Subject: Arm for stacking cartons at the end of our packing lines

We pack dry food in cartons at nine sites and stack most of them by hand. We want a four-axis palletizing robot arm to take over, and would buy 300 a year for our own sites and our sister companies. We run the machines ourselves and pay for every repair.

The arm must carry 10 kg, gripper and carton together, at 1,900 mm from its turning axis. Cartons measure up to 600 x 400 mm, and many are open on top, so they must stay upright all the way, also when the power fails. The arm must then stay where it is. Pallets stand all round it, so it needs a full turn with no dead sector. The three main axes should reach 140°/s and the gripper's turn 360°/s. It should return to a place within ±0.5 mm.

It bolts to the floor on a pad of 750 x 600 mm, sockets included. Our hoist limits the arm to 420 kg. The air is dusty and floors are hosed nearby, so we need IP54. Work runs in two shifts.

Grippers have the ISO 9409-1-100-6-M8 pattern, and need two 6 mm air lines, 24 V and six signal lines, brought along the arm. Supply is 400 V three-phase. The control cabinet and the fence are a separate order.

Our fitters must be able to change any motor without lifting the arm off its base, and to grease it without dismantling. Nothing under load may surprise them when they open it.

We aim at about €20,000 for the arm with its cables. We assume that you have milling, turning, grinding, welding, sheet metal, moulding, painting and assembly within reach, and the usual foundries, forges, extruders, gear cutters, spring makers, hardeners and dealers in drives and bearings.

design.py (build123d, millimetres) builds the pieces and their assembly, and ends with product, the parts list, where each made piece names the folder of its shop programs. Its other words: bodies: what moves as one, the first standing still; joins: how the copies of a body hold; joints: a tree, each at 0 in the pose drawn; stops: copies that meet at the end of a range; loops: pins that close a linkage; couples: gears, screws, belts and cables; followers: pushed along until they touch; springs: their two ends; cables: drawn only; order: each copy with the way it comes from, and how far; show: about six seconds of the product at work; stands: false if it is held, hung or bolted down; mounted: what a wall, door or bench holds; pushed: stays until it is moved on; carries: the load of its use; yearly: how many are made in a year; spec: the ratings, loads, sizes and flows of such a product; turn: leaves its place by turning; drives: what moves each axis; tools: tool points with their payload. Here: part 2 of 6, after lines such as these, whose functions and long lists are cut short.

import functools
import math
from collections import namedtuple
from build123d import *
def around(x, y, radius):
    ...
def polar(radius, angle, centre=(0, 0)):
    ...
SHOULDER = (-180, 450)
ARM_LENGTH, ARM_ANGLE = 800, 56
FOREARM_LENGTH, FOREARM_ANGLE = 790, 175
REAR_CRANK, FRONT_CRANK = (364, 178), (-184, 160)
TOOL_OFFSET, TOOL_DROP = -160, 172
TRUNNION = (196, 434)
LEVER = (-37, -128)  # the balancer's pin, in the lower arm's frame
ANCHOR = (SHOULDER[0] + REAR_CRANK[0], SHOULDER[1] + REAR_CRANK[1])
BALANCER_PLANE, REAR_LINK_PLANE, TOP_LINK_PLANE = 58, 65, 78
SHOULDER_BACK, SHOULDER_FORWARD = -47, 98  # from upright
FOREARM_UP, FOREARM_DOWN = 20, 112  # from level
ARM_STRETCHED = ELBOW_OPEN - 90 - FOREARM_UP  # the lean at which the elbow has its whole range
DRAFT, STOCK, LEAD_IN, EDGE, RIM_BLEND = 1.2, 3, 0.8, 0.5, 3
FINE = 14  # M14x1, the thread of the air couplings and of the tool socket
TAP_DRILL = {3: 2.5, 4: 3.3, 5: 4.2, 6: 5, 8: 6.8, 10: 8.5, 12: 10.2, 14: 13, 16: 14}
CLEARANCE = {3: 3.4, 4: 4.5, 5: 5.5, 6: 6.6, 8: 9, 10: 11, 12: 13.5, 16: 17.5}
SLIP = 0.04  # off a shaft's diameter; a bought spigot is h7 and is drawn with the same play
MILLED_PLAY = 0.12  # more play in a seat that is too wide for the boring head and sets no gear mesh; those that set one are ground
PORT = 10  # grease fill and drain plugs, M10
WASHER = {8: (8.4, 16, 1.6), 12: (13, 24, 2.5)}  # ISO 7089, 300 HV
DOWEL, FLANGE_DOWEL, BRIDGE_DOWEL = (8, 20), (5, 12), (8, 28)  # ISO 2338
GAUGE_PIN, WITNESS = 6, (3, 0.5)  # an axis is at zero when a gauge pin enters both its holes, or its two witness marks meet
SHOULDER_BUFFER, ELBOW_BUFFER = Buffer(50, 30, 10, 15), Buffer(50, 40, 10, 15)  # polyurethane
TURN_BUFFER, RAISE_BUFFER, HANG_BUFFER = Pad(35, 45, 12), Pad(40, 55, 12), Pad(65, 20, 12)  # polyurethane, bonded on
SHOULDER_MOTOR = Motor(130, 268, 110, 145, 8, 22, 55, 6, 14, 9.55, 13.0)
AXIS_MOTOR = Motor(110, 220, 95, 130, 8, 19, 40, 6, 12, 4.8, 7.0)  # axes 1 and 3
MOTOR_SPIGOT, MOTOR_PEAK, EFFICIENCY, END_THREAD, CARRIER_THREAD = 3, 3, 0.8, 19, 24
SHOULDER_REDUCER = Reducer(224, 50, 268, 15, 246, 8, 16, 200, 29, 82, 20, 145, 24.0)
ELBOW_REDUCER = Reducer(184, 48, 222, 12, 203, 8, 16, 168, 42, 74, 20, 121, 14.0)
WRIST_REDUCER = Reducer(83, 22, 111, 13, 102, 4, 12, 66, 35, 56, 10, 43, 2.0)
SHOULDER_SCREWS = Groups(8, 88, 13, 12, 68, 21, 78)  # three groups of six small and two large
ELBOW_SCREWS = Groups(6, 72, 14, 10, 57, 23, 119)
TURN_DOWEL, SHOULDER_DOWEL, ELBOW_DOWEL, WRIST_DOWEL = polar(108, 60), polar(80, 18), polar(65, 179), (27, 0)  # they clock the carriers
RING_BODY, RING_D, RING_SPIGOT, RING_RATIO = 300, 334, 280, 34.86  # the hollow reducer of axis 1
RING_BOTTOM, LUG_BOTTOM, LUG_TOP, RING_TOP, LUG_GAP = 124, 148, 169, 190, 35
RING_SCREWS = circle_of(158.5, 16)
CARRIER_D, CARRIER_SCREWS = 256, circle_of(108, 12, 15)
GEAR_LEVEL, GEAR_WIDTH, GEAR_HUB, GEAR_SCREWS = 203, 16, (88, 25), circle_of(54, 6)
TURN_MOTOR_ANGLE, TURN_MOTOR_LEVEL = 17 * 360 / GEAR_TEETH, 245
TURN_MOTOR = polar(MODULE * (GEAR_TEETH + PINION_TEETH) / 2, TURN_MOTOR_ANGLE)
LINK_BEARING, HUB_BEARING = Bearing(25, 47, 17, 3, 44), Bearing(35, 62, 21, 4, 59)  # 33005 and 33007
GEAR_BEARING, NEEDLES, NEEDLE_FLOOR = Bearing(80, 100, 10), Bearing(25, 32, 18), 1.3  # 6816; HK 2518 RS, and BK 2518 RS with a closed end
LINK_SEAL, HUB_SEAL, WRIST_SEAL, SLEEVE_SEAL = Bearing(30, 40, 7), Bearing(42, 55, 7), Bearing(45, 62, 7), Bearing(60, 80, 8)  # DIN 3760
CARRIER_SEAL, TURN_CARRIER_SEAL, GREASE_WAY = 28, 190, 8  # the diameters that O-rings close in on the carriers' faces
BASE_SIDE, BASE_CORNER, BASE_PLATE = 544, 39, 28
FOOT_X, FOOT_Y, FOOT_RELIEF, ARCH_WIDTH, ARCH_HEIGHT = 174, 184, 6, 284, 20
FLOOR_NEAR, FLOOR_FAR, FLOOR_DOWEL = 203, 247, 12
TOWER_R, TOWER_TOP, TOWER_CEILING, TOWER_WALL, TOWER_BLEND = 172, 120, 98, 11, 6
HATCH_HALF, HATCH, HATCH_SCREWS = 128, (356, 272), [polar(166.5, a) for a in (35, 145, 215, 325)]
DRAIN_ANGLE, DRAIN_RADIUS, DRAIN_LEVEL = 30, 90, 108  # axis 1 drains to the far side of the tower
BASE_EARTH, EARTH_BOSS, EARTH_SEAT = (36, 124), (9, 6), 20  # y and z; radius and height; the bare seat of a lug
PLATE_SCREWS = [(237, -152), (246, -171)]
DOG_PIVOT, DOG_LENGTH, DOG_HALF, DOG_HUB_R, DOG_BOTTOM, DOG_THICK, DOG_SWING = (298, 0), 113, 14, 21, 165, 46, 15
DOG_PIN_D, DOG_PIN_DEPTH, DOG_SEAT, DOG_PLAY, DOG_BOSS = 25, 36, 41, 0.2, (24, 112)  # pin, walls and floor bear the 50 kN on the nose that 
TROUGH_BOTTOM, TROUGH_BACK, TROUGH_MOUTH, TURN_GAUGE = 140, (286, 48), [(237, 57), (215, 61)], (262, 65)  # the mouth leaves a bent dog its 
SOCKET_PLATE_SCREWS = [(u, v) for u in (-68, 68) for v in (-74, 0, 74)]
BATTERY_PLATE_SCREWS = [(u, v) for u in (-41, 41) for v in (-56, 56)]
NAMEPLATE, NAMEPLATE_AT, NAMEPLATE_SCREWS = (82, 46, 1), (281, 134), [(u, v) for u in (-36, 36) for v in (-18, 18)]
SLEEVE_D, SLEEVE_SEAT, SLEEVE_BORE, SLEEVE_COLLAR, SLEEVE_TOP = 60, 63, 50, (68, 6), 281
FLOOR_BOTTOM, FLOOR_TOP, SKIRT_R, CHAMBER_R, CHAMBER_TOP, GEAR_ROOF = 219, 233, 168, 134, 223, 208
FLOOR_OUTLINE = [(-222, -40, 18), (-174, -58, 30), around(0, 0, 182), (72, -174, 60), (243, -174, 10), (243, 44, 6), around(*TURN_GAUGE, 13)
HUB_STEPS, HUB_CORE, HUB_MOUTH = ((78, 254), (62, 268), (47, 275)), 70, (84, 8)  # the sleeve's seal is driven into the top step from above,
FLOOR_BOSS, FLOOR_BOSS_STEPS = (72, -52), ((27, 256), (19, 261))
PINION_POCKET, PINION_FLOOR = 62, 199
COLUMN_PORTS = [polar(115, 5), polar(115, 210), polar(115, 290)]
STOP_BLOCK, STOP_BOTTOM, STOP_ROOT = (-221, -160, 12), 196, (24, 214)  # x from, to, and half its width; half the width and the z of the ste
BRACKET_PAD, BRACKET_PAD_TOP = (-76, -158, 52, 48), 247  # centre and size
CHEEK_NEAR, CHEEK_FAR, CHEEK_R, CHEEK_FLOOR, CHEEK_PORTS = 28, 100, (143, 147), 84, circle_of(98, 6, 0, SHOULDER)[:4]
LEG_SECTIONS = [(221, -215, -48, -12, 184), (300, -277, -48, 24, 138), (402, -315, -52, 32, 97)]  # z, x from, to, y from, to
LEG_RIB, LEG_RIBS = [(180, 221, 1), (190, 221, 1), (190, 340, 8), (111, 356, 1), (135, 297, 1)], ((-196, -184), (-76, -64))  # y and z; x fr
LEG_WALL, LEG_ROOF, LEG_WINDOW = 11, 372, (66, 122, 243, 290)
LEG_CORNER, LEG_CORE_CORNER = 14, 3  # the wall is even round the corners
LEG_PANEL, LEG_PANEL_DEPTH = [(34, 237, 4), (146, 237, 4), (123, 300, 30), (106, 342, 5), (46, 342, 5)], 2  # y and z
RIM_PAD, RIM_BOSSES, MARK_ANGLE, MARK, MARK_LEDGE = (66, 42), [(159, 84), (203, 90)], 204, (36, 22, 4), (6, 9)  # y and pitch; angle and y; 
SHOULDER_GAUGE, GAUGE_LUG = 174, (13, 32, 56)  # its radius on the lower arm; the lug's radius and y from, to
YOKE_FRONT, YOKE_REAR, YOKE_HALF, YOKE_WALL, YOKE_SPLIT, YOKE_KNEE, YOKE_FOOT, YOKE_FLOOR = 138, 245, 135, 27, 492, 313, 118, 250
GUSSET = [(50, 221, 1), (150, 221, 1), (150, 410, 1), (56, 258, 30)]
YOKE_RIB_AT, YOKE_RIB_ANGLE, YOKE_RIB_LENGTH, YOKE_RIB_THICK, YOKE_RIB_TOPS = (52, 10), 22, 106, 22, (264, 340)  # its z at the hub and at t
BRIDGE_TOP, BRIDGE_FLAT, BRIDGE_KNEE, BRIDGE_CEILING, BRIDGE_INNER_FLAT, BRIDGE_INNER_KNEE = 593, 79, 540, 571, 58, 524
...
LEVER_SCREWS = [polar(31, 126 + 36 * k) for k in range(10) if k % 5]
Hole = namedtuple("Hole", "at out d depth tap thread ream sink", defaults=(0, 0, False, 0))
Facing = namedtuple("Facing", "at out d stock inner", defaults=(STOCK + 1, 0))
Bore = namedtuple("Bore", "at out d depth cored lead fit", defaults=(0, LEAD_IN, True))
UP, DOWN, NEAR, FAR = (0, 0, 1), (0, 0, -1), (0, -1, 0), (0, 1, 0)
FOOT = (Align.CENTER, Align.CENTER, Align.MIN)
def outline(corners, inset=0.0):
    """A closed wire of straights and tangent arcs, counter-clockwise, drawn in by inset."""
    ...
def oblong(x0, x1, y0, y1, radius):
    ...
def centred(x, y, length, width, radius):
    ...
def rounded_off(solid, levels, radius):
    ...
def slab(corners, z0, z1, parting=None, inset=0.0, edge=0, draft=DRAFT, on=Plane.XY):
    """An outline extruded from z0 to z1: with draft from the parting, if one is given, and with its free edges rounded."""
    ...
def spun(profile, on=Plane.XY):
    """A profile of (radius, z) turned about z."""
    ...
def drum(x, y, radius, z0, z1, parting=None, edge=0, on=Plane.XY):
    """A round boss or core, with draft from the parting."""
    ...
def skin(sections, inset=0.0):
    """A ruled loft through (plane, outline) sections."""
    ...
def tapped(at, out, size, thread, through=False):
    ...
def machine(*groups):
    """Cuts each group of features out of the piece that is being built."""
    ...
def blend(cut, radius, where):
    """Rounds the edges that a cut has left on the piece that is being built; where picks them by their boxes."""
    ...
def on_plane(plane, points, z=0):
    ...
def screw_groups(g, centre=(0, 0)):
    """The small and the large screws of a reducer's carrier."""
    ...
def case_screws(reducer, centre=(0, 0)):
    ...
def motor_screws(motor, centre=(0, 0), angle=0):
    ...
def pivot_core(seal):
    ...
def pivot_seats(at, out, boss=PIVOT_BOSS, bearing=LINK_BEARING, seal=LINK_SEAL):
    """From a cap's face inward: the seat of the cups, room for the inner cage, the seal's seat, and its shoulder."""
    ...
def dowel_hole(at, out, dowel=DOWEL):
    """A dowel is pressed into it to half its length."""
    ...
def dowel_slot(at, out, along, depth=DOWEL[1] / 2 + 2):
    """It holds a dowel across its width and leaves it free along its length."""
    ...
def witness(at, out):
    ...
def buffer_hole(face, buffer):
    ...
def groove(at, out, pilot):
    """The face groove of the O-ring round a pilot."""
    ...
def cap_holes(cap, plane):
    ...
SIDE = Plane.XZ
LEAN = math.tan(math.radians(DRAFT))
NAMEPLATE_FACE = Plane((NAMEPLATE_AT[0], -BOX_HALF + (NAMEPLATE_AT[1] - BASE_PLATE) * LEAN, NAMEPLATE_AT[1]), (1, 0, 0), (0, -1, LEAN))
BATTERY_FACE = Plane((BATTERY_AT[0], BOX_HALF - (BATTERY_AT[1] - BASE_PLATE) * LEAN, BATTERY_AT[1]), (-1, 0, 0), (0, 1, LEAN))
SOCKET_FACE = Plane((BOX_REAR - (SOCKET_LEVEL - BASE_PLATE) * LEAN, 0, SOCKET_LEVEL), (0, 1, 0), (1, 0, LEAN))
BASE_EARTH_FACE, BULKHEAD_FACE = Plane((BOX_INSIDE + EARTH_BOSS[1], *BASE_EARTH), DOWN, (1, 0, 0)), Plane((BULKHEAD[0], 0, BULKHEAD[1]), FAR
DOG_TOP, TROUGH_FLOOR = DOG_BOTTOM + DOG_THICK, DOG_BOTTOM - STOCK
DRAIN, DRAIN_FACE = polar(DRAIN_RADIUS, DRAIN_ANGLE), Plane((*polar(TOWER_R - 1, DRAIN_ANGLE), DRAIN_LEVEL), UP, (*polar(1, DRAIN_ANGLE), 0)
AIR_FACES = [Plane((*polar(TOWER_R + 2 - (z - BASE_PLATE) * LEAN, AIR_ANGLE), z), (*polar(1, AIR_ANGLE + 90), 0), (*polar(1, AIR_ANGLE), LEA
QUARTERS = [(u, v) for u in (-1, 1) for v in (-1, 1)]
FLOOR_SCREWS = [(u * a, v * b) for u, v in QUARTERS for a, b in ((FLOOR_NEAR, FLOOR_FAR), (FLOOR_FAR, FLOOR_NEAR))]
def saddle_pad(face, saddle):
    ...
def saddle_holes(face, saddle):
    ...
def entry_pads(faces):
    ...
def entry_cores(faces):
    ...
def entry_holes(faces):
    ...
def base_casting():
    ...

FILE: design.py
def base_cuts():
    seat = TOWER_TOP - 3
    return dict(
        feet=[Facing((u * (BASE_SIDE / 2 + FOOT_X - 8) / 2, v * (BASE_SIDE / 2 + FOOT_Y - 8) / 2, 0), DOWN, 136) for u, v in QUARTERS],
        ceiling=[Facing((0, 0, TOWER_CEILING), DOWN, 238, inner=192), Facing((0, 0, TOWER_CEILING), DOWN, 76), Bore((0, 0, TOWER_CEILING), DOWN, SLEEVE_SEAT, LEAD_IN, SLEEVE_SEAT)],
        top=[Facing((0, 0, TOWER_TOP), UP, 2 * TOWER_R + 4), Bore((0, 0, TOWER_TOP), UP, CARRIER_D, TOWER_TOP - seat), Bore((0, 0, seat), UP, SLEEVE_SEAT, seat - TOWER_CEILING + 4, SLEEVE_SEAT - 2 * STOCK)],
        slot=[dowel_slot((*TURN_DOWEL, seat), UP, (*TURN_DOWEL, 0))],
        dog=[Facing((*DOG_PIVOT, DOG_BOTTOM), UP, 2 * DOG_HUB_R)], earth=[Facing(tuple(BASE_EARTH_FACE.origin), (1, 0, 0), EARTH_SEAT)])


def base_holes():
    return [*(Hole((*p, BASE_PLATE), UP, CLEARANCE[12], BASE_PLATE + 1) for p in FLOOR_SCREWS),
            *(Hole((u * FLOOR_NEAR, v * FLOOR_NEAR, BASE_PLATE), UP, FLOOR_DOWEL, BASE_PLATE + 1, ream=True) for u, v in QUARTERS),
            *(Hole((*p, TOWER_TOP - 3), UP, CLEARANCE[10], TOWER_TOP - TOWER_CEILING) for p in CARRIER_SCREWS),
            Hole((*DRAIN, TOWER_TOP - 3), UP, GREASE_WAY, TOWER_TOP - 2 - DRAIN_LEVEL),
            Hole(tuple(DRAIN_FACE.origin), tuple(DRAIN_FACE.z_dir), TAP_DRILL[PORT], TOWER_R - 2 - DRAIN_RADIUS, PORT, 14),
            *(tapped(tuple(f.origin), tuple(f.z_dir), FINE, TOWER_WALL + 5, True) for f in AIR_FACES),
            tapped(tuple(BASE_EARTH_FACE.origin), (1, 0, 0), 5, 9), *(tapped((*p, BASE_PLATE), UP, 5, 8) for p in PLATE_SCREWS),
            Hole((*DOG_PIVOT, DOG_BOTTOM), UP, DOG_PIN_D, DOG_PIN_DEPTH + 2, ream=True), Hole((*TURN_GAUGE, DOG_TOP), UP, GAUGE_PIN, 14, ream=True),
            *(tapped((*p, ARCH_HEIGHT), DOWN, 5, 11) for p in HATCH_SCREWS), *(tapped(p, tuple(SOCKET_FACE.z_dir), 5, 9) for p in on_plane(SOCKET_FACE, SOCKET_PLATE_SCREWS)),
            *(tapped(p, tuple(BATTERY_FACE.z_dir), 4, 8.2) for p in on_plane(BATTERY_FACE, BATTERY_PLATE_SCREWS)),
            *(tapped(p, tuple(NAMEPLATE_FACE.z_dir), 3, 6.5) for p in on_plane(NAMEPLATE_FACE, NAMEPLATE_SCREWS))]


def make_base():
    with BuildPart() as base:
        add(base_casting())
        machine(*base_cuts().values(), base_holes())
    return base.part


YOKE_Y = -BALANCER_PLANE
TRUNNION_FACES = [Plane((TRUNNION[0], YOKE_Y + v * TRUNNION_FACE, TRUNNION[1]), (-v, 0, 0), (0, v, 0)) for v in (-1, 1)]
SHOULDER_MOTOR_Y = CHEEK_NEAR + SHOULDER_REDUCER.motor
BRIDGE_SCREWS = [(TRUNNION[0] - 4 + u * BRIDGE_SCREW_PITCH / 2, YOKE_Y + v * BRIDGE_SCREW_HALF) for u, v in QUARTERS]
BRIDGE_DOWELS = [(TRUNNION[0] - 4, YOKE_Y + v * BRIDGE_SCREW_HALF) for v in (-1, 1)]
GUIDE_AT = (BRACKET_PAD[0], BRACKET_PAD[1] - BRACKET_PAD[3] / 2 + 1)


def on_rim(angle, y, radius):
    """A face on the rim of the shoulder's cheek: its x runs toward the far side."""
    x, z = polar(radius, angle, SHOULDER)
    return Plane((x, y, z), FAR, (x - SHOULDER[0], 0, z - SHOULDER[1]))


MARK_FACE = on_rim(MARK_ANGLE, CHEEK_NEAR + 4 + MARK[0] / 2, CHEEK_R[1] + 2)
RIM_PAD_FACE, RIM_BOSS_FACES = on_rim(180, RIM_PAD[0], CHEEK_R[1] + 3), [on_rim(*place, CHEEK_R[1] + 5) for place in RIM_BOSSES]
MARK_SCREWS, RIM_PAD_SCREWS = [(u * 9, 4) for u in (-1, 1)], [(0, v * RIM_PAD[1] / 2) for v in (-1, 1)]
MARK_TICK_ANGLE = MARK_ANGLE - math.degrees(math.atan2(MARK[1] / 2 - MARK_LEDGE[0] / 2, CHEEK_R[1] + 2 + MARK_LEDGE[1]))
GAUGE_AT = polar(SHOULDER_GAUGE, ARM_ANGLE, SHOULDER)
GEAR_BEARING_TOP = GEAR_LEVEL + GEAR_HUB[1] + GEAR_BEARING.width + 1  # the outer ring floats: the reducer locates the gear
HARNESS_FACE = Plane(HARNESS_AT, UP, (1, 0, 0))


@functools.cache
def gear_chamber():
    with BuildPart() as room:
        add(spun([(0, RING_TOP - 10), (RING_SPIGOT / 2 - STOCK, RING_TOP - 10), (RING_SPIGOT / 2 - STOCK, RING_TOP + 9), (CHAMBER_R, CHAMBER_TOP - 8), (CHAMBER_R - 8, CHAMBER_TOP - 2),
                  (GEAR_ROOF / 2 + 2, CHAMBER_TOP - 2), (GEAR_ROOF / 2 - 2, CHAMBER_TOP - STOCK), (GEAR_BEARING.d / 2 - STOCK, CHAMBER_TOP - STOCK), (GEAR_BEARING.d / 2 - STOCK, GEAR_BEARING_TOP - 4), (HUB_CORE / 2, GEAR_BEARING_TOP - STOCK),
                  (HUB_CORE / 2, HUB_STEPS[2][1] - HUB_MOUTH[1]), (HUB_MOUTH[0] / 2, HUB_STEPS[2][1]), (HUB_MOUTH[0] / 2, SLEEVE_TOP + 5), (0, SLEEVE_TOP + 5)]))
        add(drum(*TURN_MOTOR, PINION_POCKET / 2, PINION_FLOOR, TURN_MOTOR_LEVEL + 12))
    return room.part


def leg_sections(inset=0):
    return skin([(Plane.XY.offset(z), oblong(*sides, max(LEG_CORNER, LEG_CORE_CORNER + inset))) for z, *sides in LEG_SECTIONS], inset)


def yoke_rib():
    foot, half = FLOOR_TOP - 2, lambda z: YOKE_RIB_THICK / 2 - (z - FLOOR_TOP) * math.tan(math.radians(DRAFT))
    ends = [(Plane.YZ.offset(x), [(-half(foot), foot, 1), (half(foot), foot, 1), (half(top), top, 4), (-half(top), top, 4)]) for x, top in zip((0, YOKE_RIB_LENGTH), YOKE_RIB_TOPS)]
    return Pos(*YOKE_RIB_AT) * Rot(0, 0, YOKE_RIB_ANGLE) * skin(ends)


def turn_motor_seats():
    """The pad under the motor of axis 1: a disc with four ears."""
    return [(TURN_MOTOR, AXIS_MOTOR.frame / 2), *((p, 12) for p in motor_screws(AXIS_MOTOR, TURN_MOTOR, TURN_MOTOR_ANGLE))]

@functools.cache
def column_casting():
    top, motor_pad = YOKE_SPLIT + STOCK, Pos(*TURN_MOTOR) * Rot(0, 0, TURN_MOTOR_ANGLE)
    near_half = [(YOKE_Y - YOKE_FOOT, FLOOR_BOTTOM + 2, 6), (YOKE_Y, FLOOR_BOTTOM + 2, 1), (YOKE_Y, YOKE_FLOOR, 1), (YOKE_Y - 75, YOKE_FLOOR, 30), (YOKE_Y - YOKE_HALF + YOKE_WALL, YOKE_KNEE + 12, 60),
                 (YOKE_Y - YOKE_HALF + YOKE_WALL, top + 10, 6), (YOKE_Y - YOKE_HALF, top + 10, 6), (YOKE_Y - YOKE_HALF, YOKE_KNEE, 60)]
    half = near_half[3:] + near_half[:1]
    yoke = half + [(2 * YOKE_Y - y, z, r) for y, z, r in half[::-1]]
    with BuildPart() as leg_room:
        add(leg_sections(LEG_WALL + 2))
        with Locations((0, 0, FLOOR_TOP)):
            Box(900, 900, LEG_ROOF - FLOOR_TOP, align=FOOT, mode=Mode.INTERSECT)
        add(drum(*SHOULDER, SHOULDER_REDUCER.flange / 2, -300, 100, on=SIDE), mode=Mode.SUBTRACT)
        add(slab(oblong(*LEG_WINDOW, 8), SHOULDER[0] - 140, SHOULDER[0], on=Plane.YZ))
    with BuildPart() as gusset:
        add(slab(near_half, 0, YOKE_REAR, on=Plane.YZ))
        add(slab(GUSSET, 0, 300, on=SIDE), mode=Mode.INTERSECT)
    with BuildPart() as arms:
        add([slab(yoke, YOKE_FRONT, YOKE_REAR, edge=YOKE_EDGE, on=Plane.YZ), gusset.part])
        split(bisect_by=Plane.XY.offset(top), keep=Keep.BOTTOM)
    with BuildPart() as panel:
        add(slab(LEG_PANEL, SHOULDER[0] - 140, SHOULDER[0], on=Plane.YZ))
        add(Pos(LEG_PANEL_DEPTH, 0) * leg_sections(), mode=Mode.SUBTRACT)
    with BuildPart() as hub:
        add([drum(0, 0, r, FLOOR_TOP - 2, z, FLOOR_TOP - 2, edge=2) for r, z in HUB_STEPS])
        add([slab(centred(0, 0, AXIS_MOTOR.frame + 11, AXIS_MOTOR.frame + 11, 5), TURN_MOTOR_LEVEL - 3, SLEEVE_TOP, TURN_MOTOR_LEVEL - 3, draft=-DRAFT, on=motor_pad),
             drum(*TURN_MOTOR, AXIS_MOTOR.frame / 2 + 16, HUB_STEPS[0][1] + 1, SLEEVE_TOP, SLEEVE_TOP)], mode=Mode.SUBTRACT)  # room for the motor of axis 1
    with BuildPart() as column:
        add(slab(FLOOR_OUTLINE, FLOOR_BOTTOM, FLOOR_TOP, FLOOR_BOTTOM, edge=3))
        add([drum(0, 0, SKIRT_R, RING_TOP - STOCK, FLOOR_BOTTOM, FLOOR_BOTTOM), *(slab(oblong(*STOP_BLOCK[:2], -half, half, 3), z, FLOOR_BOTTOM, FLOOR_BOTTOM, edge=2) for half, z in ((STOP_BLOCK[2], STOP_BOTTOM), STOP_ROOT))])
        add([hub.part, *(drum(*FLOOR_BOSS, r, FLOOR_TOP - 2, z, FLOOR_TOP - 2, edge=3) for r, z in FLOOR_BOSS_STEPS)])
        add([drum(*p, r, FLOOR_TOP - 2, TURN_MOTOR_LEVEL + STOCK, FLOOR_TOP - 2) for p, r in turn_motor_seats()])
        add(slab(centred(*BRACKET_PAD, 3), FLOOR_BOTTOM, BRACKET_PAD_TOP, FLOOR_BOTTOM))
        # the shoulder's cheek on its hollow leg
        ring = spun([(0, STOCK - CHEEK_NEAR), (CHEEK_R[0], STOCK - CHEEK_NEAR), (CHEEK_R[1], -CHEEK_FAR), (0, -CHEEK_FAR)])
        add(SIDE * Pos(*SHOULDER) * rounded_off(ring, [STOCK - CHEEK_NEAR, -CHEEK_FAR], 6))
        add([leg_sections() - panel.part, *(slab(LEG_RIB, *x, on=Plane.YZ) for x in LEG_RIBS)])
        add(slab([(CHEEK_R[0] - 10, -22, 2), around(SHOULDER_GAUGE, 0, GAUGE_LUG[0]), (CHEEK_R[0] - 10, 22, 2)], -GAUGE_LUG[2], -GAUGE_LUG[1], on=SIDE * Pos(*SHOULDER) * Rot(0, 0, ARM_ANGLE)))
        add(drum(*SHOULDER, SHOULDER_MOTOR.circle / 2 + 12, -SHOULDER_MOTOR_Y - STOCK, 2 - CHEEK_FAR, on=SIDE))
        add([slab(centred(0, 0, 15, RIM_PAD[1] + 15, 7), -12, 0, edge=2, on=RIM_PAD_FACE), *(drum(0, 0, 9, -18, 0, edge=2, on=face) for face in RIM_BOSS_FACES),
             slab(centred(0, 0, MARK[0], MARK[1], 3), -12, 0, on=MARK_FACE), slab(centred(HARNESS_PAD[0] / 2, RISER_CLAMP_AT[1], *HARNESS_PAD, 4), -24, 0, on=HARNESS_FACE)])
        # the balancer's yoke
        add([arms.part, yoke_rib()])
        add([drum(0, 0, TRUNNION_FLANGE[0] / 2, -8, STOCK, on=face) for face in TRUNNION_FACES])
        add([gear_chamber(), leg_room.part, drum(*SHOULDER, SHOULDER_REDUCER.body / 2 - STOCK, -CHEEK_FLOOR, 0, edge=4, on=SIDE),
             drum(*SHOULDER, SHOULDER_MOTOR.pilot / 2 - STOCK, -SHOULDER_MOTOR_Y - 10, -CHEEK_FLOOR + 5, on=SIDE),
             drum(*TRUNNION, TRUNNION_SEAT / 2 - STOCK, -100, 220, on=SIDE)], mode=Mode.SUBTRACT)
    return column.part


def column_cuts():
    x, z = SHOULDER
    trunnion = [[Facing(tuple(f.origin), tuple(f.z_dir), TRUNNION_FLANGE[0] + 4), Bore(tuple(f.origin), tuple(f.z_dir), TRUNNION_SEAT, YOKE_WALL + 4, TRUNNION_SEAT - 2 * STOCK)] for f in TRUNNION_FACES]
    return dict(
        under=[Facing((0, 0, RING_TOP), DOWN, 2 * SKIRT_R + 4, inner=RING_SPIGOT - 14), Bore((0, 0, RING_TOP), DOWN, RING_SPIGOT, 7, RING_SPIGOT - 2 * STOCK),
               Facing((0, 0, CHAMBER_TOP), DOWN, GEAR_ROOF, inner=GEAR_BEARING.d - 14), Bore((0, 0, CHAMBER_TOP), DOWN, GEAR_BEARING.d + SLIP, GEAR_BEARING_TOP - CHAMBER_TOP, HUB_CORE),
               Bore((0, 0, GEAR_BEARING_TOP), DOWN, SLEEVE_SEAL.d, HUB_STEPS[2][1] - GEAR_BEARING_TOP, HUB_CORE)],
        top=[*(Facing((*p, TURN_MOTOR_LEVEL), UP, 2 * r + 2) for p, r in turn_motor_seats()), Bore((*TURN_MOTOR, TURN_MOTOR_LEVEL), UP, AXIS_MOTOR.pilot, MOTOR_SPIGOT + 1, PINION_POCKET),
             *(Facing(((YOKE_FRONT + YOKE_REAR) / 2, YOKE_Y + v * (YOKE_HALF - YOKE_WALL / 2), YOKE_SPLIT), UP, 116) for v in (-1, 1))],
        near=[Facing((x, CHEEK_NEAR, z), NEAR, 2 * CHEEK_R[0] + 2, 6, SHOULDER_REDUCER.body - 14), Bore((x, CHEEK_NEAR, z), NEAR, SHOULDER_REDUCER.body, SHOULDER_REDUCER.depth + 1, SHOULDER_REDUCER.body - 2 * STOCK),
              Bore((x, CHEEK_FLOOR, z), NEAR, SHOULDER_MOTOR.pilot, SHOULDER_MOTOR_Y - CHEEK_FLOOR + 1, SHOULDER_MOTOR.pilot - 2 * STOCK, 0), *trunnion[0]],  # both pilots in one holding
        far=[Facing((x, SHOULDER_MOTOR_Y, z), FAR, SHOULDER_MOTOR.circle + 28, inner=SHOULDER_MOTOR.pilot - 14), Bore((x, SHOULDER_MOTOR_Y, z), FAR, SHOULDER_MOTOR.pilot, LEAD_IN, SHOULDER_MOTOR.pilot), *trunnion[1]],
        grooves=[groove((*TURN_MOTOR, TURN_MOTOR_LEVEL), UP, AXIS_MOTOR.pilot), groove((x, SHOULDER_MOTOR_Y, z), FAR, SHOULDER_MOTOR.pilot)])


def column_ports():
    return [*(tapped((*p, FLOOR_TOP), UP, PORT, 16, True) for p in COLUMN_PORTS), *(tapped((x, CHEEK_FAR, z), FAR, PORT, 20, True) for x, z in CHEEK_PORTS)]


def column_holes():
    return [*column_ports(), *(tapped((*p, RING_TOP), DOWN, 10, 21) for p in RING_SCREWS),
            *(tapped((*p, TURN_MOTOR_LEVEL), UP, 8, 15) for p in motor_screws(AXIS_MOTOR, TURN_MOTOR, TURN_MOTOR_ANGLE)),
            *(tapped((x, CHEEK_NEAR, z), NEAR, 8, 18) for x, z in case_screws(SHOULDER_REDUCER, SHOULDER)),
            *(tapped((x, SHOULDER_MOTOR_Y, z), FAR, 8, 18) for x, z in motor_screws(SHOULDER_MOTOR, SHOULDER)),
            *(tapped(p, tuple(f.z_dir), 5, 10) for f in TRUNNION_FACES for p in on_plane(f, TRUNNION_SCREWS)),
            *(tapped((*p, YOKE_SPLIT), UP, 8, 15) for p in BRIDGE_SCREWS), *(dowel_hole((*p, YOKE_SPLIT), UP) for p in BRIDGE_DOWELS),
            *(tapped((GUIDE_AT[0] + u, GUIDE_AT[1] + v, BRACKET_PAD_TOP), UP, 5, 10) for u, v in GUIDE_SCREWS),
            *(tapped(p, tuple(MARK_FACE.z_dir), 4, 10) for p in on_plane(MARK_FACE, MARK_SCREWS)),
            *(tapped(p, tuple(RIM_PAD_FACE.z_dir), 5, 8) for p in on_plane(RIM_PAD_FACE, RIM_PAD_SCREWS)),
            *(tapped(p, (1, 0, 0), 5, 11) for p in on_plane(HARNESS_FACE, HARNESS_SCREWS)), *(tapped(tuple(f.origin), tuple(f.z_dir), 5, 8) for f in RIM_BOSS_FACES),
            Hole((*TURN_GAUGE, FLOOR_TOP), UP, GAUGE_PIN, FLOOR_TOP - FLOOR_BOTTOM + 2, ream=True), Hole((GAUGE_AT[0], GAUGE_LUG[2], GAUGE_AT[1]), FAR, GAUGE_PIN, GAUGE_LUG[2] - GAUGE_LUG[1] + 2, ream=True)]


def make_column():
    with BuildPart() as column:
        add(column_casting())
        machine(*column_cuts().values(), column_holes())
    return column.part


ANCHOR_NEAR = REAR_LINK_PLANE - EYE_HALF - PIVOT_GAP
ANCHOR_CAP_FACE = Plane((ANCHOR[0], PIVOT_BOSS - ANCHOR_NEAR, ANCHOR[1]), (-1, 0, 0), FAR)


def bridge_arch(reach=0):
    half = [(YOKE_HALF - YOKE_WALL, YOKE_SPLIT - STOCK - 5, 1), (YOKE_HALF - YOKE_WALL - 1, BRIDGE_INNER_KNEE, 20), (BRIDGE_INNER_FLAT, BRIDGE_CEILING, 12)]
    return slab([(YOKE_Y + y, z, r) for y, z, r in half] + [(YOKE_Y - y, z, r) for y, z, r in half[::-1]], YOKE_FRONT - 5 - reach, YOKE_REAR + 5 + reach, on=Plane.YZ)


@functools.cache
def bridge_casting():
    bottom, middle = YOKE_SPLIT - STOCK, (YOKE_FRONT + YOKE_REAR) / 2
    half = [(YOKE_HALF + 4, bottom - 5, 1), (YOKE_HALF + 4, BRIDGE_KNEE - 4, 1), (BRIDGE_FLAT, BRIDGE_TOP, 12)]
    lug = [(ANCHOR[0] - ANCHOR_R - 1, BRIDGE_CEILING + 6, 1), (ANCHOR[0] + ANCHOR_R + 1, BRIDGE_CEILING + 6, 1), around(*ANCHOR, ANCHOR_R - 1)]
    with BuildPart() as bridge:
        add(slab(oblong(YOKE_FRONT, YOKE_REAR, YOKE_Y - YOKE_HALF, YOKE_Y + YOKE_HALF, YOKE_EDGE), bottom, BRIDGE_TOP + 5, bottom))
        add(slab([(YOKE_Y + y, z, r) for y, z, r in half] + [(YOKE_Y - y, z, r) for y, z, r in half[::-1]], 0, 300, on=Plane.YZ), mode=Mode.INTERSECT)
        fillet([e for e in edges() if e.bounding_box().min.Z > bottom + 1 and e.bounding_box().size.X < 2 * YOKE_EDGE], YOKE_EDGE - 1)
        add(drum(*ANCHOR, BRIDGE_SCALLOP, ANCHOR_NEAR + 1, 2 * YOKE_HALF, on=SIDE), mode=Mode.SUBTRACT)
        add([slab(lug, ANCHOR_NEAR - PIVOT_BOSS + ANCHOR_NECK, ANCHOR_NEAR - ANCHOR_NECK, edge=0.9, on=SIDE), drum(*ANCHOR, ANCHOR_R, ANCHOR_NEAR - PIVOT_BOSS - STOCK, ANCHOR_NEAR + 1, edge=2, on=SIDE)])
        add([slab(centred(middle, YOKE_Y + v * YOKE_HALF, BRIDGE_POCKET[0], 2 * BRIDGE_POCKET[1] + 2, 5), YOKE_SPLIT + BRIDGE_FLANGE + 1, BRIDGE_TOP, BRIDGE_TOP) for v in (-1, 1)], mode=Mode.SUBTRACT)
        add([bridge_arch(), drum(*ANCHOR, pivot_core(LINK_SEAL) / 2, ANCHOR_NEAR - PIVOT_BOSS - 10, ANCHOR_NEAR + 5, on=SIDE)], mode=Mode.SUBTRACT)
    return bridge.part


def bridge_cuts():
    return dict(feet=[Facing(((YOKE_FRONT + YOKE_REAR) / 2, YOKE_Y + v * (YOKE_HALF - YOKE_WALL / 2), YOKE_SPLIT), DOWN, 116) for v in (-1, 1)],
                slot=[dowel_slot((*BRIDGE_DOWELS[1], YOKE_SPLIT), DOWN, FAR, BRIDGE_FLANGE + 2)],
                top=[Facing((*p, YOKE_SPLIT + BRIDGE_FLANGE), UP, 15, 2) for p in BRIDGE_SCREWS],
                far=[Facing(tuple(ANCHOR_CAP_FACE.origin), FAR, 2 * ANCHOR_R + 4, 14), *pivot_seats(tuple(ANCHOR_CAP_FACE.origin), FAR)])


def bridge_holes():
    return [*(Hole((*p, YOKE_SPLIT), DOWN, CLEARANCE[8], BRIDGE_FLANGE + 2) for p in BRIDGE_SCREWS), Hole((*BRIDGE_DOWELS[0], YOKE_SPLIT), DOWN, DOWEL[0], BRIDGE_FLANGE + 3, ream=True),
            *cap_holes(LINK_CAP, ANCHOR_CAP_FACE)]


def make_yoke_bridge():
    with BuildPart() as bridge:
        add(bridge_casting())
        machine(*bridge_cuts().values(), bridge_holes())
    return bridge.part


def arm_skin(inset=0):
    """The hollow follows the far chamfers at an even wall, and keeps a chamfer of its own where they are small."""
    sections = [(*sizes, max(chamfer, ARM_CORE_CHAMFER + inset)) for *sizes, chamfer in ARM_SECTIONS]
    return skin([(Plane.YZ.offset(x), [(rear, far + c, 3), (rear + c, far, 3), (front - c, far, 3), (front, far + c, 3), (front, z_front, 3), (to, near, 14), (start, near, 14), (rear, z_rear, 3)])
                 for x, rear, start, to, front, z_rear, z_front, near, far, c in sections], inset)


def arm_far(x):
    (x0, *_, z0, _), (x1, *_, z1, _) = next((a, b) for a, b in zip(ARM_SECTIONS, ARM_SECTIONS[1:]) if b[0] >= x)
    return z0 + (z1 - z0) * (x - x0) / (x1 - x0)


def buffer_face(x, y, z, heading):
    """A buffer stands on a cast wall, and leans with its draft."""
    return Plane((x, y, z), (*polar(1, heading + 90), 0), (*polar(1, heading), -LEAN))


ARM_EARTH_FACE = Plane((*ARM_EARTH, round(arm_far(ARM_EARTH[0])) + ARM_WALL + EARTH_BOSS[1]), (0, -1, 0), UP)
ARM_ENTRY_FACES = [Plane((x, y, round(arm_far(x - ENTRY_PAD_R)) - 2), (1, 0, 0), DOWN) for x, y in ARM_CABLE_HOLES]
BOSS_AT = polar(math.hypot(*REAR_CRANK), math.degrees(math.atan2(REAR_CRANK[1], REAR_CRANK[0])) - 90 - SHOULDER_BACK + STOP_LEAD)  # where the bridge's boss meets the rear buffer
SHOULDER_BUFFER_FACE = buffer_face(BOSS_AT[0], BOSS_AT[1] + ANCHOR_R + SHOULDER_BUFFER.high, SHOULDER_BUFFER_LEVEL, -90)
ELBOW_BUFFER_FACES = [buffer_face(*OPEN_BUFFER), buffer_face(*SHUT_BUFFER)]


def boss_room(grow=0):
    """The scoop in the arm's rear edge, with the rear buffer on its floor."""
    (x, y, _), (half, top) = SHOULDER_BUFFER_FACE.origin, BOSS_ROOM
    corners = [(x - half - 20, -110, 2), (x + half + 20, -110, 2), (x + half - 16, y, 12), (x - half + 16, y, 12)]
    return slab(corners, -30, top + grow, -30, inset=-grow - (SHOULDER_BUFFER_LEVEL + 30) * LEAN)


def eye_notch(grow=0):
    return slab(ARM_NOTCH, -30, ARM_NEAR + 10, ARM_PARTING, inset=-grow, draft=-DRAFT)


def head_relief():
    """What the top link's edge sweeps, from the least lean that lets the forearm hang fully to the greatest."""
    head, (first, last) = (ARM_LENGTH, 0), (FOREARM_DOWN - lean for lean in (SHOULDER_FORWARD + OVERRUN, ARM_STRETCHED - OVERRUN))
    ends = [polar(90, angle + 90 * way, polar(HEAD_RELIEF, angle, head)) for angle, way in ((first, -1), (last, 1))]
    corner = polar(HEAD_RELIEF / math.cos(math.radians(last - first) / 2), (first + last) / 2, head)
    return slab([(*ends[0], 1), (*polar(220, (first + last) / 2, head), 1), (*ends[1], 1), (*corner, HEAD_RELIEF)], HEAD_RELIEF_FLOOR, ARM_NEAR + 20)


@functools.cache
def arm_body():
    with BuildPart() as arm:
        add(slab(ARM_OUTLINE, -30, ARM_NEAR + 5, ARM_PARTING))
        add(arm_skin(), mode=Mode.INTERSECT)
        add([drum(*LEVER, LEVER_R - 3, LEVER_FACE - 8, LEVER_FACE + STOCK, LEVER_FACE - 8), *(slab(pad, ARM_PARTING - 8, ARM_PAD_TOP, ARM_PARTING, edge=1.5) for pad in ARM_PADS)])
        # the lug of the buffer that the forearm's lug meets
        x, y, z, heading = OPEN_BUFFER
        seat = polar((ARM_PARTING - z) * LEAN, heading, (x, y))
        add(slab([*ARM_STOP, (*polar(ELBOW_BUFFER.d / 2 + 4, heading - 90, seat), 7), (*polar(ELBOW_BUFFER.d / 2 + 3, heading + 90, seat), 7)], ARM_STOP_FAR, ARM_PARTING + 6, ARM_PARTING, edge=4))
        # the post of the buffer that the forearm's underside meets
        (x, y, z, heading), (length, width) = SHUT_BUFFER, SHUT_POST
        add(skin([(Pos(x, y, level) * Rot(0, 0, heading), oblong(-reach, (level - z) * LEAN, -half, half, 4))
                  for level, reach, half in ((z - ELBOW_BUFFER.d / 2, 22, width / 2 - 2), (ARM_HEAD_FAR + 3, length, width / 2))]))
        add(entry_pads(ARM_ENTRY_FACES))
        add([boss_room(), eye_notch()], mode=Mode.SUBTRACT)
    return arm.part


@functools.cache
def arm_room():
    """The hollow of the arm and of its hub's block, with the hand holes and cable holes."""
    with BuildPart() as room:
        add(slab(ARM_OUTLINE, -30, ARM_NEAR + 5, inset=ARM_WALL + 1))
        add(arm_skin(ARM_WALL), mode=Mode.INTERSECT)
        add(slab(oblong(108, ARM_LENGTH - 80, -150, 150, 1), -40, 140), mode=Mode.INTERSECT)
        add([drum(ARM_LENGTH, 0, ARM_RECESS_R + ARM_WALL + 3, -40, 140), boss_room(ARM_WALL), eye_notch(ARM_WALL)], mode=Mode.SUBTRACT)
        add([drum(0, 0, 14, -SHOULDER_BUFFER.stud - 10, -2, edge=3, on=SHOULDER_BUFFER_FACE), drum(0, 0, EARTH_BOSS[0], -EARTH_BOSS[1] - 3, STOCK, on=ARM_EARTH_FACE)], mode=Mode.SUBTRACT)
        add(slab(ARM_BLOCK_ROOM, ARM_HUB_FLOOR + 1, 100))
        add([slab(centred(*p, *HAND_HOLE, 14), ARM_NEAR - 20, ARM_NEAR + 25, ARM_NEAR - 20) for p in ARM_COVERS])
        add(entry_pads(ARM_ENTRY_FACES), mode=Mode.SUBTRACT)
        add(entry_cores(ARM_ENTRY_FACES))
    return room.part


@functools.cache
def arm_casting():
    gap, window, face = (BALANCER_PLANE - LEVER_GAP / 2, BALANCER_PLANE + LEVER_GAP / 2), slab(ARM_WINDOW, ARM_HUB_FLOOR + 1, ARM_NEAR + 20), ARM_SECTIONS[0][7]
    with BuildPart() as arm:
        add(arm_body())
        add(slab(ARM_POCKET, ARM_HUB_FLOOR + 1, ARM_NEAR + 20), mode=Mode.SUBTRACT)
        add(drum(*ARM_PLUG, ARM_PLUG_BOSS[0], ARM_HUB_FLOOR, ARM_HUB_FLOOR + ARM_PLUG_BOSS[1], ARM_HUB_FLOOR, edge=1))
        add(slab(ARM_RAMP, -150, -60, on=SIDE), mode=Mode.SUBTRACT)
        add(window, mode=Mode.SUBTRACT)
        blend(window, ARM_BLEND, lambda box: box.min.Z > face - 1)
        add(Solid.make_loft([Pos(0, 0, face + up * ARM_BLEND) * outline(ARM_POCKET, out * ARM_BLEND) for up, out in ((-1.1, 0.02), (-0.3, -0.3), (0.02, -1))]), mode=Mode.SUBTRACT)  # the pocket's blend
        add(slab(ARM_FORK, *gap), mode=Mode.SUBTRACT)
        add([arm_room(), slab(oblong(*ARM_SLOT, 8), -70, -25, on=Plane.YZ)], mode=Mode.SUBTRACT)
        add([drum(ARM_LENGTH, 0, ARM_RECESS_R + 1, ARM_HEAD_FLOOR + STOCK, ARM_NEAR + 20, ARM_NEAR + 20, edge=5),
             drum(ARM_LENGTH, 0, ELBOW_REDUCER.carrier / 2 - STOCK, ARM_HEAD_FAR - 5, FOREARM_FACE + ELBOW_REDUCER.face - STOCK, ARM_HEAD_FAR - 5)], mode=Mode.SUBTRACT)
        add(head_relief(), mode=Mode.SUBTRACT)
    return arm.part

def arm_cuts():
    small, large = screw_groups(SHOULDER_SCREWS)
    seat = FOREARM_FACE + ELBOW_REDUCER.face
    return dict(
        far=[Bore((0, 0, ARM_HUB_FAR), DOWN, SHOULDER_REDUCER.carrier + MILLED_PLAY, SHOULDER_REDUCER.face - CHEEK_NEAR - ARM_HUB_FAR),
             Facing((ARM_LENGTH, 0, seat), DOWN, ELBOW_REDUCER.carrier - 2 * STOCK - 2), Bore((ARM_LENGTH, 0, ARM_HEAD_FAR), DOWN, ELBOW_REDUCER.carrier + MILLED_PLAY, seat - ARM_HEAD_FAR, ELBOW_REDUCER.carrier - 2 * STOCK - 4)],
        slot=[dowel_slot((*SHOULDER_DOWEL, SHOULDER_REDUCER.face - CHEEK_NEAR), DOWN, (*SHOULDER_DOWEL, 0))],
        near=[Facing((*LEVER, LEVER_FACE), UP, 2 * LEVER_R, ARM_NEAR - LEVER_FACE + 1), Bore((ARM_LENGTH, 0, ARM_HEAD_FLOOR + STOCK), UP, STUB_D, STOCK),
              *(Facing((*p, ARM_HUB_FLOOR), UP, WASHER[size][1] + 2, 2) for size, points in ((SHOULDER_SCREWS.small, small), (SHOULDER_SCREWS.large, large)) for p in points),
              Facing(tuple(ARM_EARTH_FACE.origin), UP, EARTH_SEAT)])


def arm_drains():
    return [Hole((x + 15, y, arm_far(x + 15) - 1), DOWN, CLEARANCE[6], ARM_WALL + 4) for x, y in ARM_COVERS]


def cover_screws(centre):
    return [(centre[0] + u * ARM_COVER_SCREWS[0] / 2, centre[1] + v * ARM_COVER_SCREWS[1] / 2) for u, v in QUARTERS]


def elbow_gauge(centre, turn, radius, depth):
    """The gauge pin of axis 3 goes through the arm's stop into the forearm's hub."""
    angle, z = ELBOW_GAUGE
    return Hole((*polar(radius, angle + turn, centre), z), (*polar(1, angle + turn), 0), GAUGE_PIN, depth, ream=True)


def arm_holes():
    holes = [*arm_drains(), *entry_holes(ARM_ENTRY_FACES), Hole((*LEVER, LEVER_FACE), UP, NEEDLES.bore, LEVER_FACE - ARM_HUB_FAR + 2, ream=True, sink=NEEDLES.bore + 2 * LEAD_IN), tapped((*ARM_PLUG, ARM_HUB_FLOOR + ARM_PLUG_BOSS[1]), UP, PORT, 28, True),
             tapped(tuple(ARM_EARTH_FACE.origin), UP, 5, 9), buffer_hole(SHOULDER_BUFFER_FACE, SHOULDER_BUFFER), *(buffer_hole(f, ELBOW_BUFFER) for f in ELBOW_BUFFER_FACES),
             dowel_hole((ARM_LENGTH + ELBOW_DOWEL[0], ELBOW_DOWEL[1], FOREARM_FACE + ELBOW_REDUCER.face), DOWN),
             Hole((SHOULDER_GAUGE, 0, arm_far(SHOULDER_GAUGE) - 1), DOWN, GAUGE_PIN, ARM_WALL + 5, ream=True), elbow_gauge((ARM_LENGTH, 0), 0, 180, 64),
             witness((*polar(ARM_HUB_R - 1, MARK_TICK_ANGLE - ARM_ANGLE), ARM_HUB_FAR + 10), (*polar(1, MARK_TICK_ANGLE - ARM_ANGLE), 0))]
    for screws, centre, face, depth in ((SHOULDER_SCREWS, (0, 0), ARM_HUB_FLOOR, 21), (ELBOW_SCREWS, (ARM_LENGTH, 0), ARM_HEAD_FLOOR, 24)):
        for size, points in zip((screws.small, screws.large), screw_groups(screws, centre)):
            holes += [Hole((*p, face), UP, CLEARANCE[size], depth) for p in points]
    holes += [tapped((LEVER[0] + x, LEVER[1] + y, LEVER_FACE), UP, 6, 16) for x, y in LEVER_SCREWS]
    return holes + [tapped((*p, ARM_NEAR), UP, 5, ARM_WALL + 3, True) for centre in ARM_COVERS for p in cover_screws(centre)]


def make_lower_arm():
    with BuildPart() as arm:
        add(arm_casting())
        machine(*arm_cuts().values(), arm_holes())
    return arm.part


ELBOW_MOTOR_FACE = FOREARM_FACE - ELBOW_REDUCER.motor
FOREARM_SADDLE_FACE = Plane(FOREARM_SADDLE, (*polar(1, 90 - FOREARM_SADDLE_ANGLE), 0), DOWN)


def forearm_skin(inset=0):
    return skin([(Plane.YZ.offset(x), [(top, far + up, 2), (start, far, 12), (to, far, 12), (bottom, far + down, 2), (bottom, near - down, 2), (to, near, 12), (start, near, 12), (top, near - up, 2)])
                 for x, top, start, to, bottom, near, far, up, down in FOREARM_SECTIONS], inset)


def forearm_face(x, side):
    a, b = next((a, b) for a, b in zip(FOREARM_SECTIONS, FOREARM_SECTIONS[1:]) if b[0] >= x)
    k = 5 if side > 0 else 6
    return a[k] + (b[k] - a[k]) * (x - a[0]) / (b[0] - a[0])


FOREARM_ENTRY_FACES = [Plane((x, y, round(forearm_face(x - ENTRY_PAD_R, -1)) - 2), (1, 0, 0), DOWN) for x, y in FOREARM_CABLE_HOLES]


@functools.cache
def forearm_body():
    with BuildPart() as arm:
        add(slab(FOREARM_OUTLINE, -85, 50, FOREARM_PARTING))
        add(forearm_skin(), mode=Mode.INTERSECT)
        add([drum(0, 0, ELBOW_REDUCER.flange / 2 + 4, FOREARM_FACE - 8, FOREARM_FACE + STOCK, FOREARM_FACE - 8), drum(0, 0, AXIS_MOTOR.circle / 2 + 7, ELBOW_MOTOR_FACE - STOCK, ELBOW_MOTOR_FACE + 8, ELBOW_MOTOR_FACE + 8),
             drum(FOREARM_LENGTH, 0, 27, -NOSE_HALF - STOCK, NOSE_HALF + STOCK, FOREARM_PARTING)])
        horn = [(*polar(r, HORN_ANGLE + turn, (FOREARM_LENGTH, 0)), round_off) for r, turn, round_off in ((NOSE_R / 2, 0, 1), (HORN_R, 0, 3), (HORN_R, HORN_BACK[0], 10), (NOSE_R - 8, HORN_BACK[1], 2))]
        add(slab(horn, -HORN_HALF, HORN_HALF, FOREARM_PARTING))
        add([slab(lug, *span, FOREARM_PARTING, edge=1.2) for lug, span in zip(FOREARM_LUGS, FOREARM_LUG_SPANS)])
        add([saddle_pad(FOREARM_SADDLE_FACE, WIDE_SADDLE), *entry_pads(FOREARM_ENTRY_FACES)])
        add(slab([(FOREARM_BOSS[0] - 16, -52, 2), (FOREARM_BOSS[0] - 12, FOREARM_BOSS[1] - 4, 5), (FOREARM_BOSS[0] + 8, FOREARM_BOSS[1] - 3, 8), (FOREARM_BOSS[0] + 42, -50, 2)], FOREARM_PARTING - 6, 26, FOREARM_PARTING))
    return arm.part


def forearm_oval(grow=0):
    x, y, length, high = FOREARM_OVAL
    return slab(centred(x, y, length, high, high / 2 - 1), forearm_face(x, 1) - 15, forearm_face(x, 1) + 25, forearm_face(x, 1) - 15, -grow)


@functools.cache
def forearm_room():
    with BuildPart() as room:
        add(slab(FOREARM_OUTLINE, -85, 50, inset=FOREARM_WALL + 1))
        add(forearm_skin(FOREARM_WALL), mode=Mode.INTERSECT)
        add(slab(oblong(70, FOREARM_LENGTH - 32, -150, 150, 1), -90, 60), mode=Mode.INTERSECT)
        add([drum(0, 0, FOREARM_HUB_R - 2, -90, 60), slab(oblong(*FOREARM_ANVIL[:2], -100, FOREARM_ANVIL[2], 6), -90, 60)], mode=Mode.SUBTRACT)
        add(forearm_oval())
        add(entry_pads(FOREARM_ENTRY_FACES), mode=Mode.SUBTRACT)
        add(entry_cores(FOREARM_ENTRY_FACES))
    return room.part


def elbow_cavity():
    return spun([(0, ELBOW_MOTOR_FACE - 25), (AXIS_MOTOR.pilot / 2 - STOCK - 1, ELBOW_MOTOR_FACE - 25), (AXIS_MOTOR.pilot / 2 - STOCK, FOREARM_FLOOR), (ELBOW_REDUCER.body / 2 - STOCK, FOREARM_FLOOR),
                 (ELBOW_REDUCER.body / 2 - STOCK, FOREARM_FACE + STOCK), (ELBOW_REDUCER.body / 2 - STOCK - 1, FOREARM_FACE + 25), (0, FOREARM_FACE + 25)])


@functools.cache
def forearm_casting():
    with BuildPart() as arm:
        add(forearm_body())
        add([forearm_room(), elbow_cavity(), drum(FOREARM_LENGTH, 0, NOSE_CORE / 2, -60, 60)], mode=Mode.SUBTRACT)
        blend(forearm_oval(), RIM_BLEND, lambda box: box.max.X < FOREARM_LENGTH and box.min.Z > forearm_face(box.min.X, 1) - 1)
    return arm.part


def forearm_cuts():
    nose = HUB_BEARING.bore + SLIP  # the shaft is ground to its cones, and slides in
    return dict(
        near=[Facing((0, 0, FOREARM_FACE), UP, ELBOW_REDUCER.flange + 10, inner=ELBOW_REDUCER.body - 14), Bore((0, 0, FOREARM_FACE), UP, ELBOW_REDUCER.body, ELBOW_REDUCER.depth + 1, ELBOW_REDUCER.body - 2 * STOCK),
              Bore((0, 0, FOREARM_FLOOR), UP, AXIS_MOTOR.pilot, FOREARM_FLOOR - ELBOW_MOTOR_FACE + 1, AXIS_MOTOR.pilot - 2 * STOCK - 2, 0),  # both pilots in one holding
              Facing((FOREARM_LENGTH, 0, NOSE_HALF), UP, 58), Bore((FOREARM_LENGTH, 0, NOSE_HALF), UP, nose, 2 * NOSE_HALF + 1, NOSE_CORE)],
        far=[Facing((0, 0, ELBOW_MOTOR_FACE), DOWN, AXIS_MOTOR.circle + 18, inner=AXIS_MOTOR.pilot - 14), Bore((0, 0, ELBOW_MOTOR_FACE), DOWN, AXIS_MOTOR.pilot, LEAD_IN, AXIS_MOTOR.pilot),
             Facing((FOREARM_LENGTH, 0, -NOSE_HALF), DOWN, 58), Bore((FOREARM_LENGTH, 0, -NOSE_HALF), DOWN, nose, LEAD_IN, nose)],
        grooves=[groove((0, 0, ELBOW_MOTOR_FACE), DOWN, AXIS_MOTOR.pilot)])


def forearm_ports():
    x, y = FOREARM_OVAL[:2]
    return [*(tapped((*p, forearm_face(0, -1)), DOWN, PORT, 20, True) for p in FOREARM_PORTS), Hole((x, y, forearm_face(x, -1) - 1), DOWN, CLEARANCE[6], FOREARM_WALL + 4)]


def forearm_holes():
    return [*forearm_ports(), *(tapped((*p, FOREARM_FACE), UP, 8, 20) for p in case_screws(ELBOW_REDUCER)),
            *(tapped((*p, ELBOW_MOTOR_FACE), DOWN, 8, 15) for p in motor_screws(AXIS_MOTOR)), *saddle_holes(FOREARM_SADDLE_FACE, WIDE_SADDLE), *entry_holes(FOREARM_ENTRY_FACES),
            elbow_gauge((0, 0), ARM_ANGLE - FOREARM_ANGLE, FOREARM_HUB_R, 9)]


def make_forearm():
    with BuildPart() as arm:
        add(forearm_casting())
        machine(*forearm_cuts().values(), forearm_holes())
    return arm.part


LUG_NEAR = TOP_LINK_PLANE - EYE_HALF - PIVOT_GAP
LUG_CAP_FACE = Plane((*FRONT_CRANK, LUG_NEAR - PIVOT_BOSS), (-1, 0, 0), DOWN)
WRIST_CAP_FACES = [Plane((0, 0, v * WRIST_FACE), (v, 0, 0), (0, 0, v)) for v in (1, -1)]
WRIST_SADDLE_FACE = Plane(WRIST_SADDLE, (0, 1, 0), DOWN)
SUPPLY_FACES = [Plane((SUPPLY_FIN[0] - (z - SUPPLY_FIN[4]) * LEAN, y, z), (0, 1, 0), (-1, 0, -LEAN)) for y, z in SUPPLY_PORTS]
WRIST_SCREWS = [*WRIST_BOSSES, (NECK_RIB[0], RIB_SCREW, 0)]
NOSE_TAPER = math.degrees(math.atan2(-FOREARM_OUTLINE[2][1] - NOSE_R, FOREARM_LENGTH - FOREARM_OUTLINE[2][0]))
LUG_ANGLE, LEDGE_ANGLE = FOREARM_DOWN + STOP_LEAD + NOSE_TAPER - 90, 180 - FOREARM_UP - STOP_LEAD + HORN_ANGLE  # the seats of both buffers lie parallel to what meets them
LUG_FLAT = round(-Vector(FRONT_CRANK).dot(Vector(polar(1, LUG_ANGLE))) - NOSE_R - HANG_BUFFER.thick, 1)
HANG_BUFFER_FACE = Plane((*polar(HANG_BUFFER_AT[0], LUG_ANGLE + 90, polar(LUG_FLAT, LUG_ANGLE, FRONT_CRANK)), HANG_BUFFER_AT[1]), (*polar(1, LUG_ANGLE + 90), 0), (*polar(1, LUG_ANGLE), 0))
on_ledge = lambda radius: polar(RAISE_BUFFER.thick, LEDGE_ANGLE - 90, polar(radius, LEDGE_ANGLE))
RAISE_BUFFER_FACE = Plane((*on_ledge(RAISE_BUFFER_AT), 0), (*polar(1, LEDGE_ANGLE), 0), (*polar(1, LEDGE_ANGLE + 90), 0))
NECK = Plane((TOOL_OFFSET, NECK_BOTTOM, 0), (1, 0, 0), (0, -1, 0))


def wrist_skin(inset=0):
    return skin([(Plane((0, y, 0), (1, 0, 0), (0, -1, 0)), [(front - far_edge * LEAN, far_edge, 4), (far_crease, far, 12), (70, far, 2), (70, near, 2), (near_crease, near, 12),
                                                           (front + near_edge * LEAN, near_edge, 4), (front, 0, 20)])
                 for y, front, near_edge, far_edge, near_crease, far_crease, near, far in WRIST_SECTIONS], inset)


@functools.cache
def wrist_casting():
    floor, window = WRIST_BOTTOM + WRIST_WALL + 2, slab(WRIST_WINDOW, 20, WRIST_FACE + 10, WRIST_FACE + 10)
    with BuildPart() as room:
        add(wrist_skin(WRIST_WALL))
        add(slab(oblong(-260, WRIST_THROAT + 10, floor, WRIST_ROOF, 4), -WRIST_GAP - 12, WRIST_GAP + 12), mode=Mode.INTERSECT)
        add(slab([(WRIST_THROAT, floor, 4), (-72, floor, 3), (-72, -110, 2), (80, -110, 2), (80, 230, 2), (WRIST_THROAT - 14, 230, 2), (WRIST_THROAT - 14, 100, 20)], -WRIST_GAP, WRIST_GAP))
        (front, back, top), ledge = WRIST_WEB, (on_ledge(NOSE_R + 3), on_ledge(HORN_R + 2))
        add([slab(oblong(front, back, WRIST_BOTTOM, top, 3), -WRIST_FACE, WRIST_FACE), slab([(*ledge[0], 3), (*ledge[1], 1), (back - 2, WRIST_LEDGE, 1)], -WRIST_FACE, WRIST_FACE)], mode=Mode.SUBTRACT)
    with BuildPart() as far_side:
        add(slab([(WRIST_FAR_TOP - 14, -90, 2), (230, -90, 2), (230, -2, 1), (118, -2, 10), (WRIST_FAR_TOP - 12, -36, 2)], -270, -60, on=Plane.YZ))
        add(slab([(-70, WRIST_FAR_TOP, 2), (-34, WRIST_FAR_TOP, 2), (10, 70, 2), (10, 230, 2), (-70, 230, 2)], -90, -10, -90, inset=-1))
    with BuildPart() as wrist:
        add(slab(WRIST_OUTLINE, -WRIST_FACE - 5, WRIST_FACE + 5, 0))
        add(wrist_skin(), mode=Mode.INTERSECT)
        add(spun([(0, STOCK), (NECK_R[0], STOCK), (NECK_R[0] + 1, -6), (NECK_R[0] + 4, -18), (NECK_R[1], -27), (NECK_R[1], -31), (0, -31)], NECK))
        add(far_side.part, mode=Mode.SUBTRACT)
        add(slab(oblong(*WRIST_SIDE_PAD[:4], 3), WRIST_SIDE_PAD[4], 0, 0))
        add(drum(0, 0, WRIST_BOSS_R + 1, -WRIST_FACE - STOCK, WRIST_FACE + STOCK, 0))
        add([drum(0, 0, 9, -28 if y < 0 else -8, 0, edge=2, on=Plane((x, y, z), z_dir=(-1, 0, 0))) for x, y, z in WRIST_BOSSES])
        add([drum(*NECK_PLUG[:2], 9, 0, NECK_PLUG[2], 0, edge=1.5), slab(oblong(NECK_RIB[0], TOOL_OFFSET - 50, NECK_BOTTOM + 2, WRIST_BOTTOM + 2, 2), -NECK_RIB[1], NECK_RIB[1], 0)])
        add([saddle_pad(WRIST_SADDLE_FACE, HOSE_SADDLE), slab(oblong(*SUPPLY_FIN[:4], 2), SUPPLY_FIN[4], -WRIST_GAP, SUPPLY_FIN[4], draft=-DRAFT)])
        add(room.part, mode=Mode.SUBTRACT)
        add([drum(0, 0, SEAL_BOSS_R, *sorted((v * (WRIST_CONE - 1 - WRIST_SEAL.width), v * (WRIST_GAP + 1))), v * (WRIST_GAP + 1)) for v in (-1, 1)])
        add(drum(*FRONT_CRANK, LUG_R, LUG_NEAR - PIVOT_BOSS - STOCK, LUG_NEAR + STOCK, 0))
        add(slab(oblong(LUG_FLAT, LUG_R + 30, -70, 40, 2), -WRIST_GAP + 2, WRIST_GAP - 3, on=Pos(*FRONT_CRANK) * Rot(0, 0, LUG_ANGLE)), mode=Mode.SUBTRACT)
        add([window, drum(0, 0, NECK_BORE / 2 - STOCK, -45, 10, on=NECK), drum(0, 0, HUB_BEARING.d / 2 - STOCK, -90, 90),
             drum(*FRONT_CRANK, pivot_core(LINK_SEAL) / 2, -20, 70)], mode=Mode.SUBTRACT)
        blend(window, RIM_BLEND, lambda box: box.min.Z > WRIST_GAP + 5 and box.size.Z < box.diagonal / 2)
    return wrist.part


def wrist_cuts():
    cheek = WRIST_FACE - WRIST_CONE + WRIST_SEAL.width + 2
    cheeks = [[Facing(tuple(f.origin), tuple(f.z_dir), 2 * WRIST_BOSS_R + 2, inner=HUB_BEARING.d - 14), Bore(tuple(f.origin), tuple(f.z_dir), HUB_BEARING.d, cheek, HUB_BEARING.d - 2 * STOCK)] for f in WRIST_CAP_FACES]
    return dict(near=[*cheeks[0], Facing((*FRONT_CRANK, LUG_NEAR), UP, 2 * LUG_R + 2, 5)],
                far=[*cheeks[1], Facing(tuple(LUG_CAP_FACE.origin), DOWN, 2 * LUG_R + 2, 6), *pivot_seats(tuple(LUG_CAP_FACE.origin), DOWN)],
                neck=[Facing(tuple(NECK.origin), NEAR, 2 * NECK_R[0] + 4, inner=NECK_BORE - 14), Bore(tuple(NECK.origin), NEAR, NECK_BORE, 39, NECK_BORE - 2 * STOCK)])


def wrist_holes():
    return [*(h for f in WRIST_CAP_FACES for h in cap_holes(WRIST_CAP, f)), *cap_holes(LINK_CAP, LUG_CAP_FACE), *(tapped(p, NEAR, 4, 10) for p in on_plane(NECK, case_screws(WRIST_REDUCER))),
            *(tapped(p, (-1, 0, 0), 5, 8) for p in WRIST_SCREWS), tapped(NECK_PLUG, UP, 6, 8), *saddle_holes(WRIST_SADDLE_FACE, HOSE_SADDLE), witness((NECK_RIB[0], NECK_BOTTOM + 6, 0), (-1, 0, 0)),
            *(tapped(tuple(f.origin), tuple(f.z_dir), FINE, SUPPLY_FIN[1] - SUPPLY_FIN[0] + 3, True) for f in SUPPLY_FACES),
            Hole((TOOL_OFFSET, NECK_BOTTOM - ADAPTER_FLANGE + WRIST_REDUCER.motor - OUTLET_DROP, -WRIST_FACE), DOWN, OUTLET_ACCESS, WRIST_FACE - NECK_BORE / 2 + 2)]


def make_wrist_housing():
    with BuildPart() as wrist:
        add(wrist_casting())
        machine(*wrist_cuts().values(), wrist_holes())
    return wrist.part


PLATE_FACE = PLATE_FAR + PIVOT_BOSS
PLATE_CAP_FACES = [Plane((*p, PLATE_FACE), (1, 0, 0), UP) for p in (FRONT_CRANK, REAR_CRANK)]
HUB_CAP_FACE = Plane.XY.offset(PLATE_HUB_FACE)
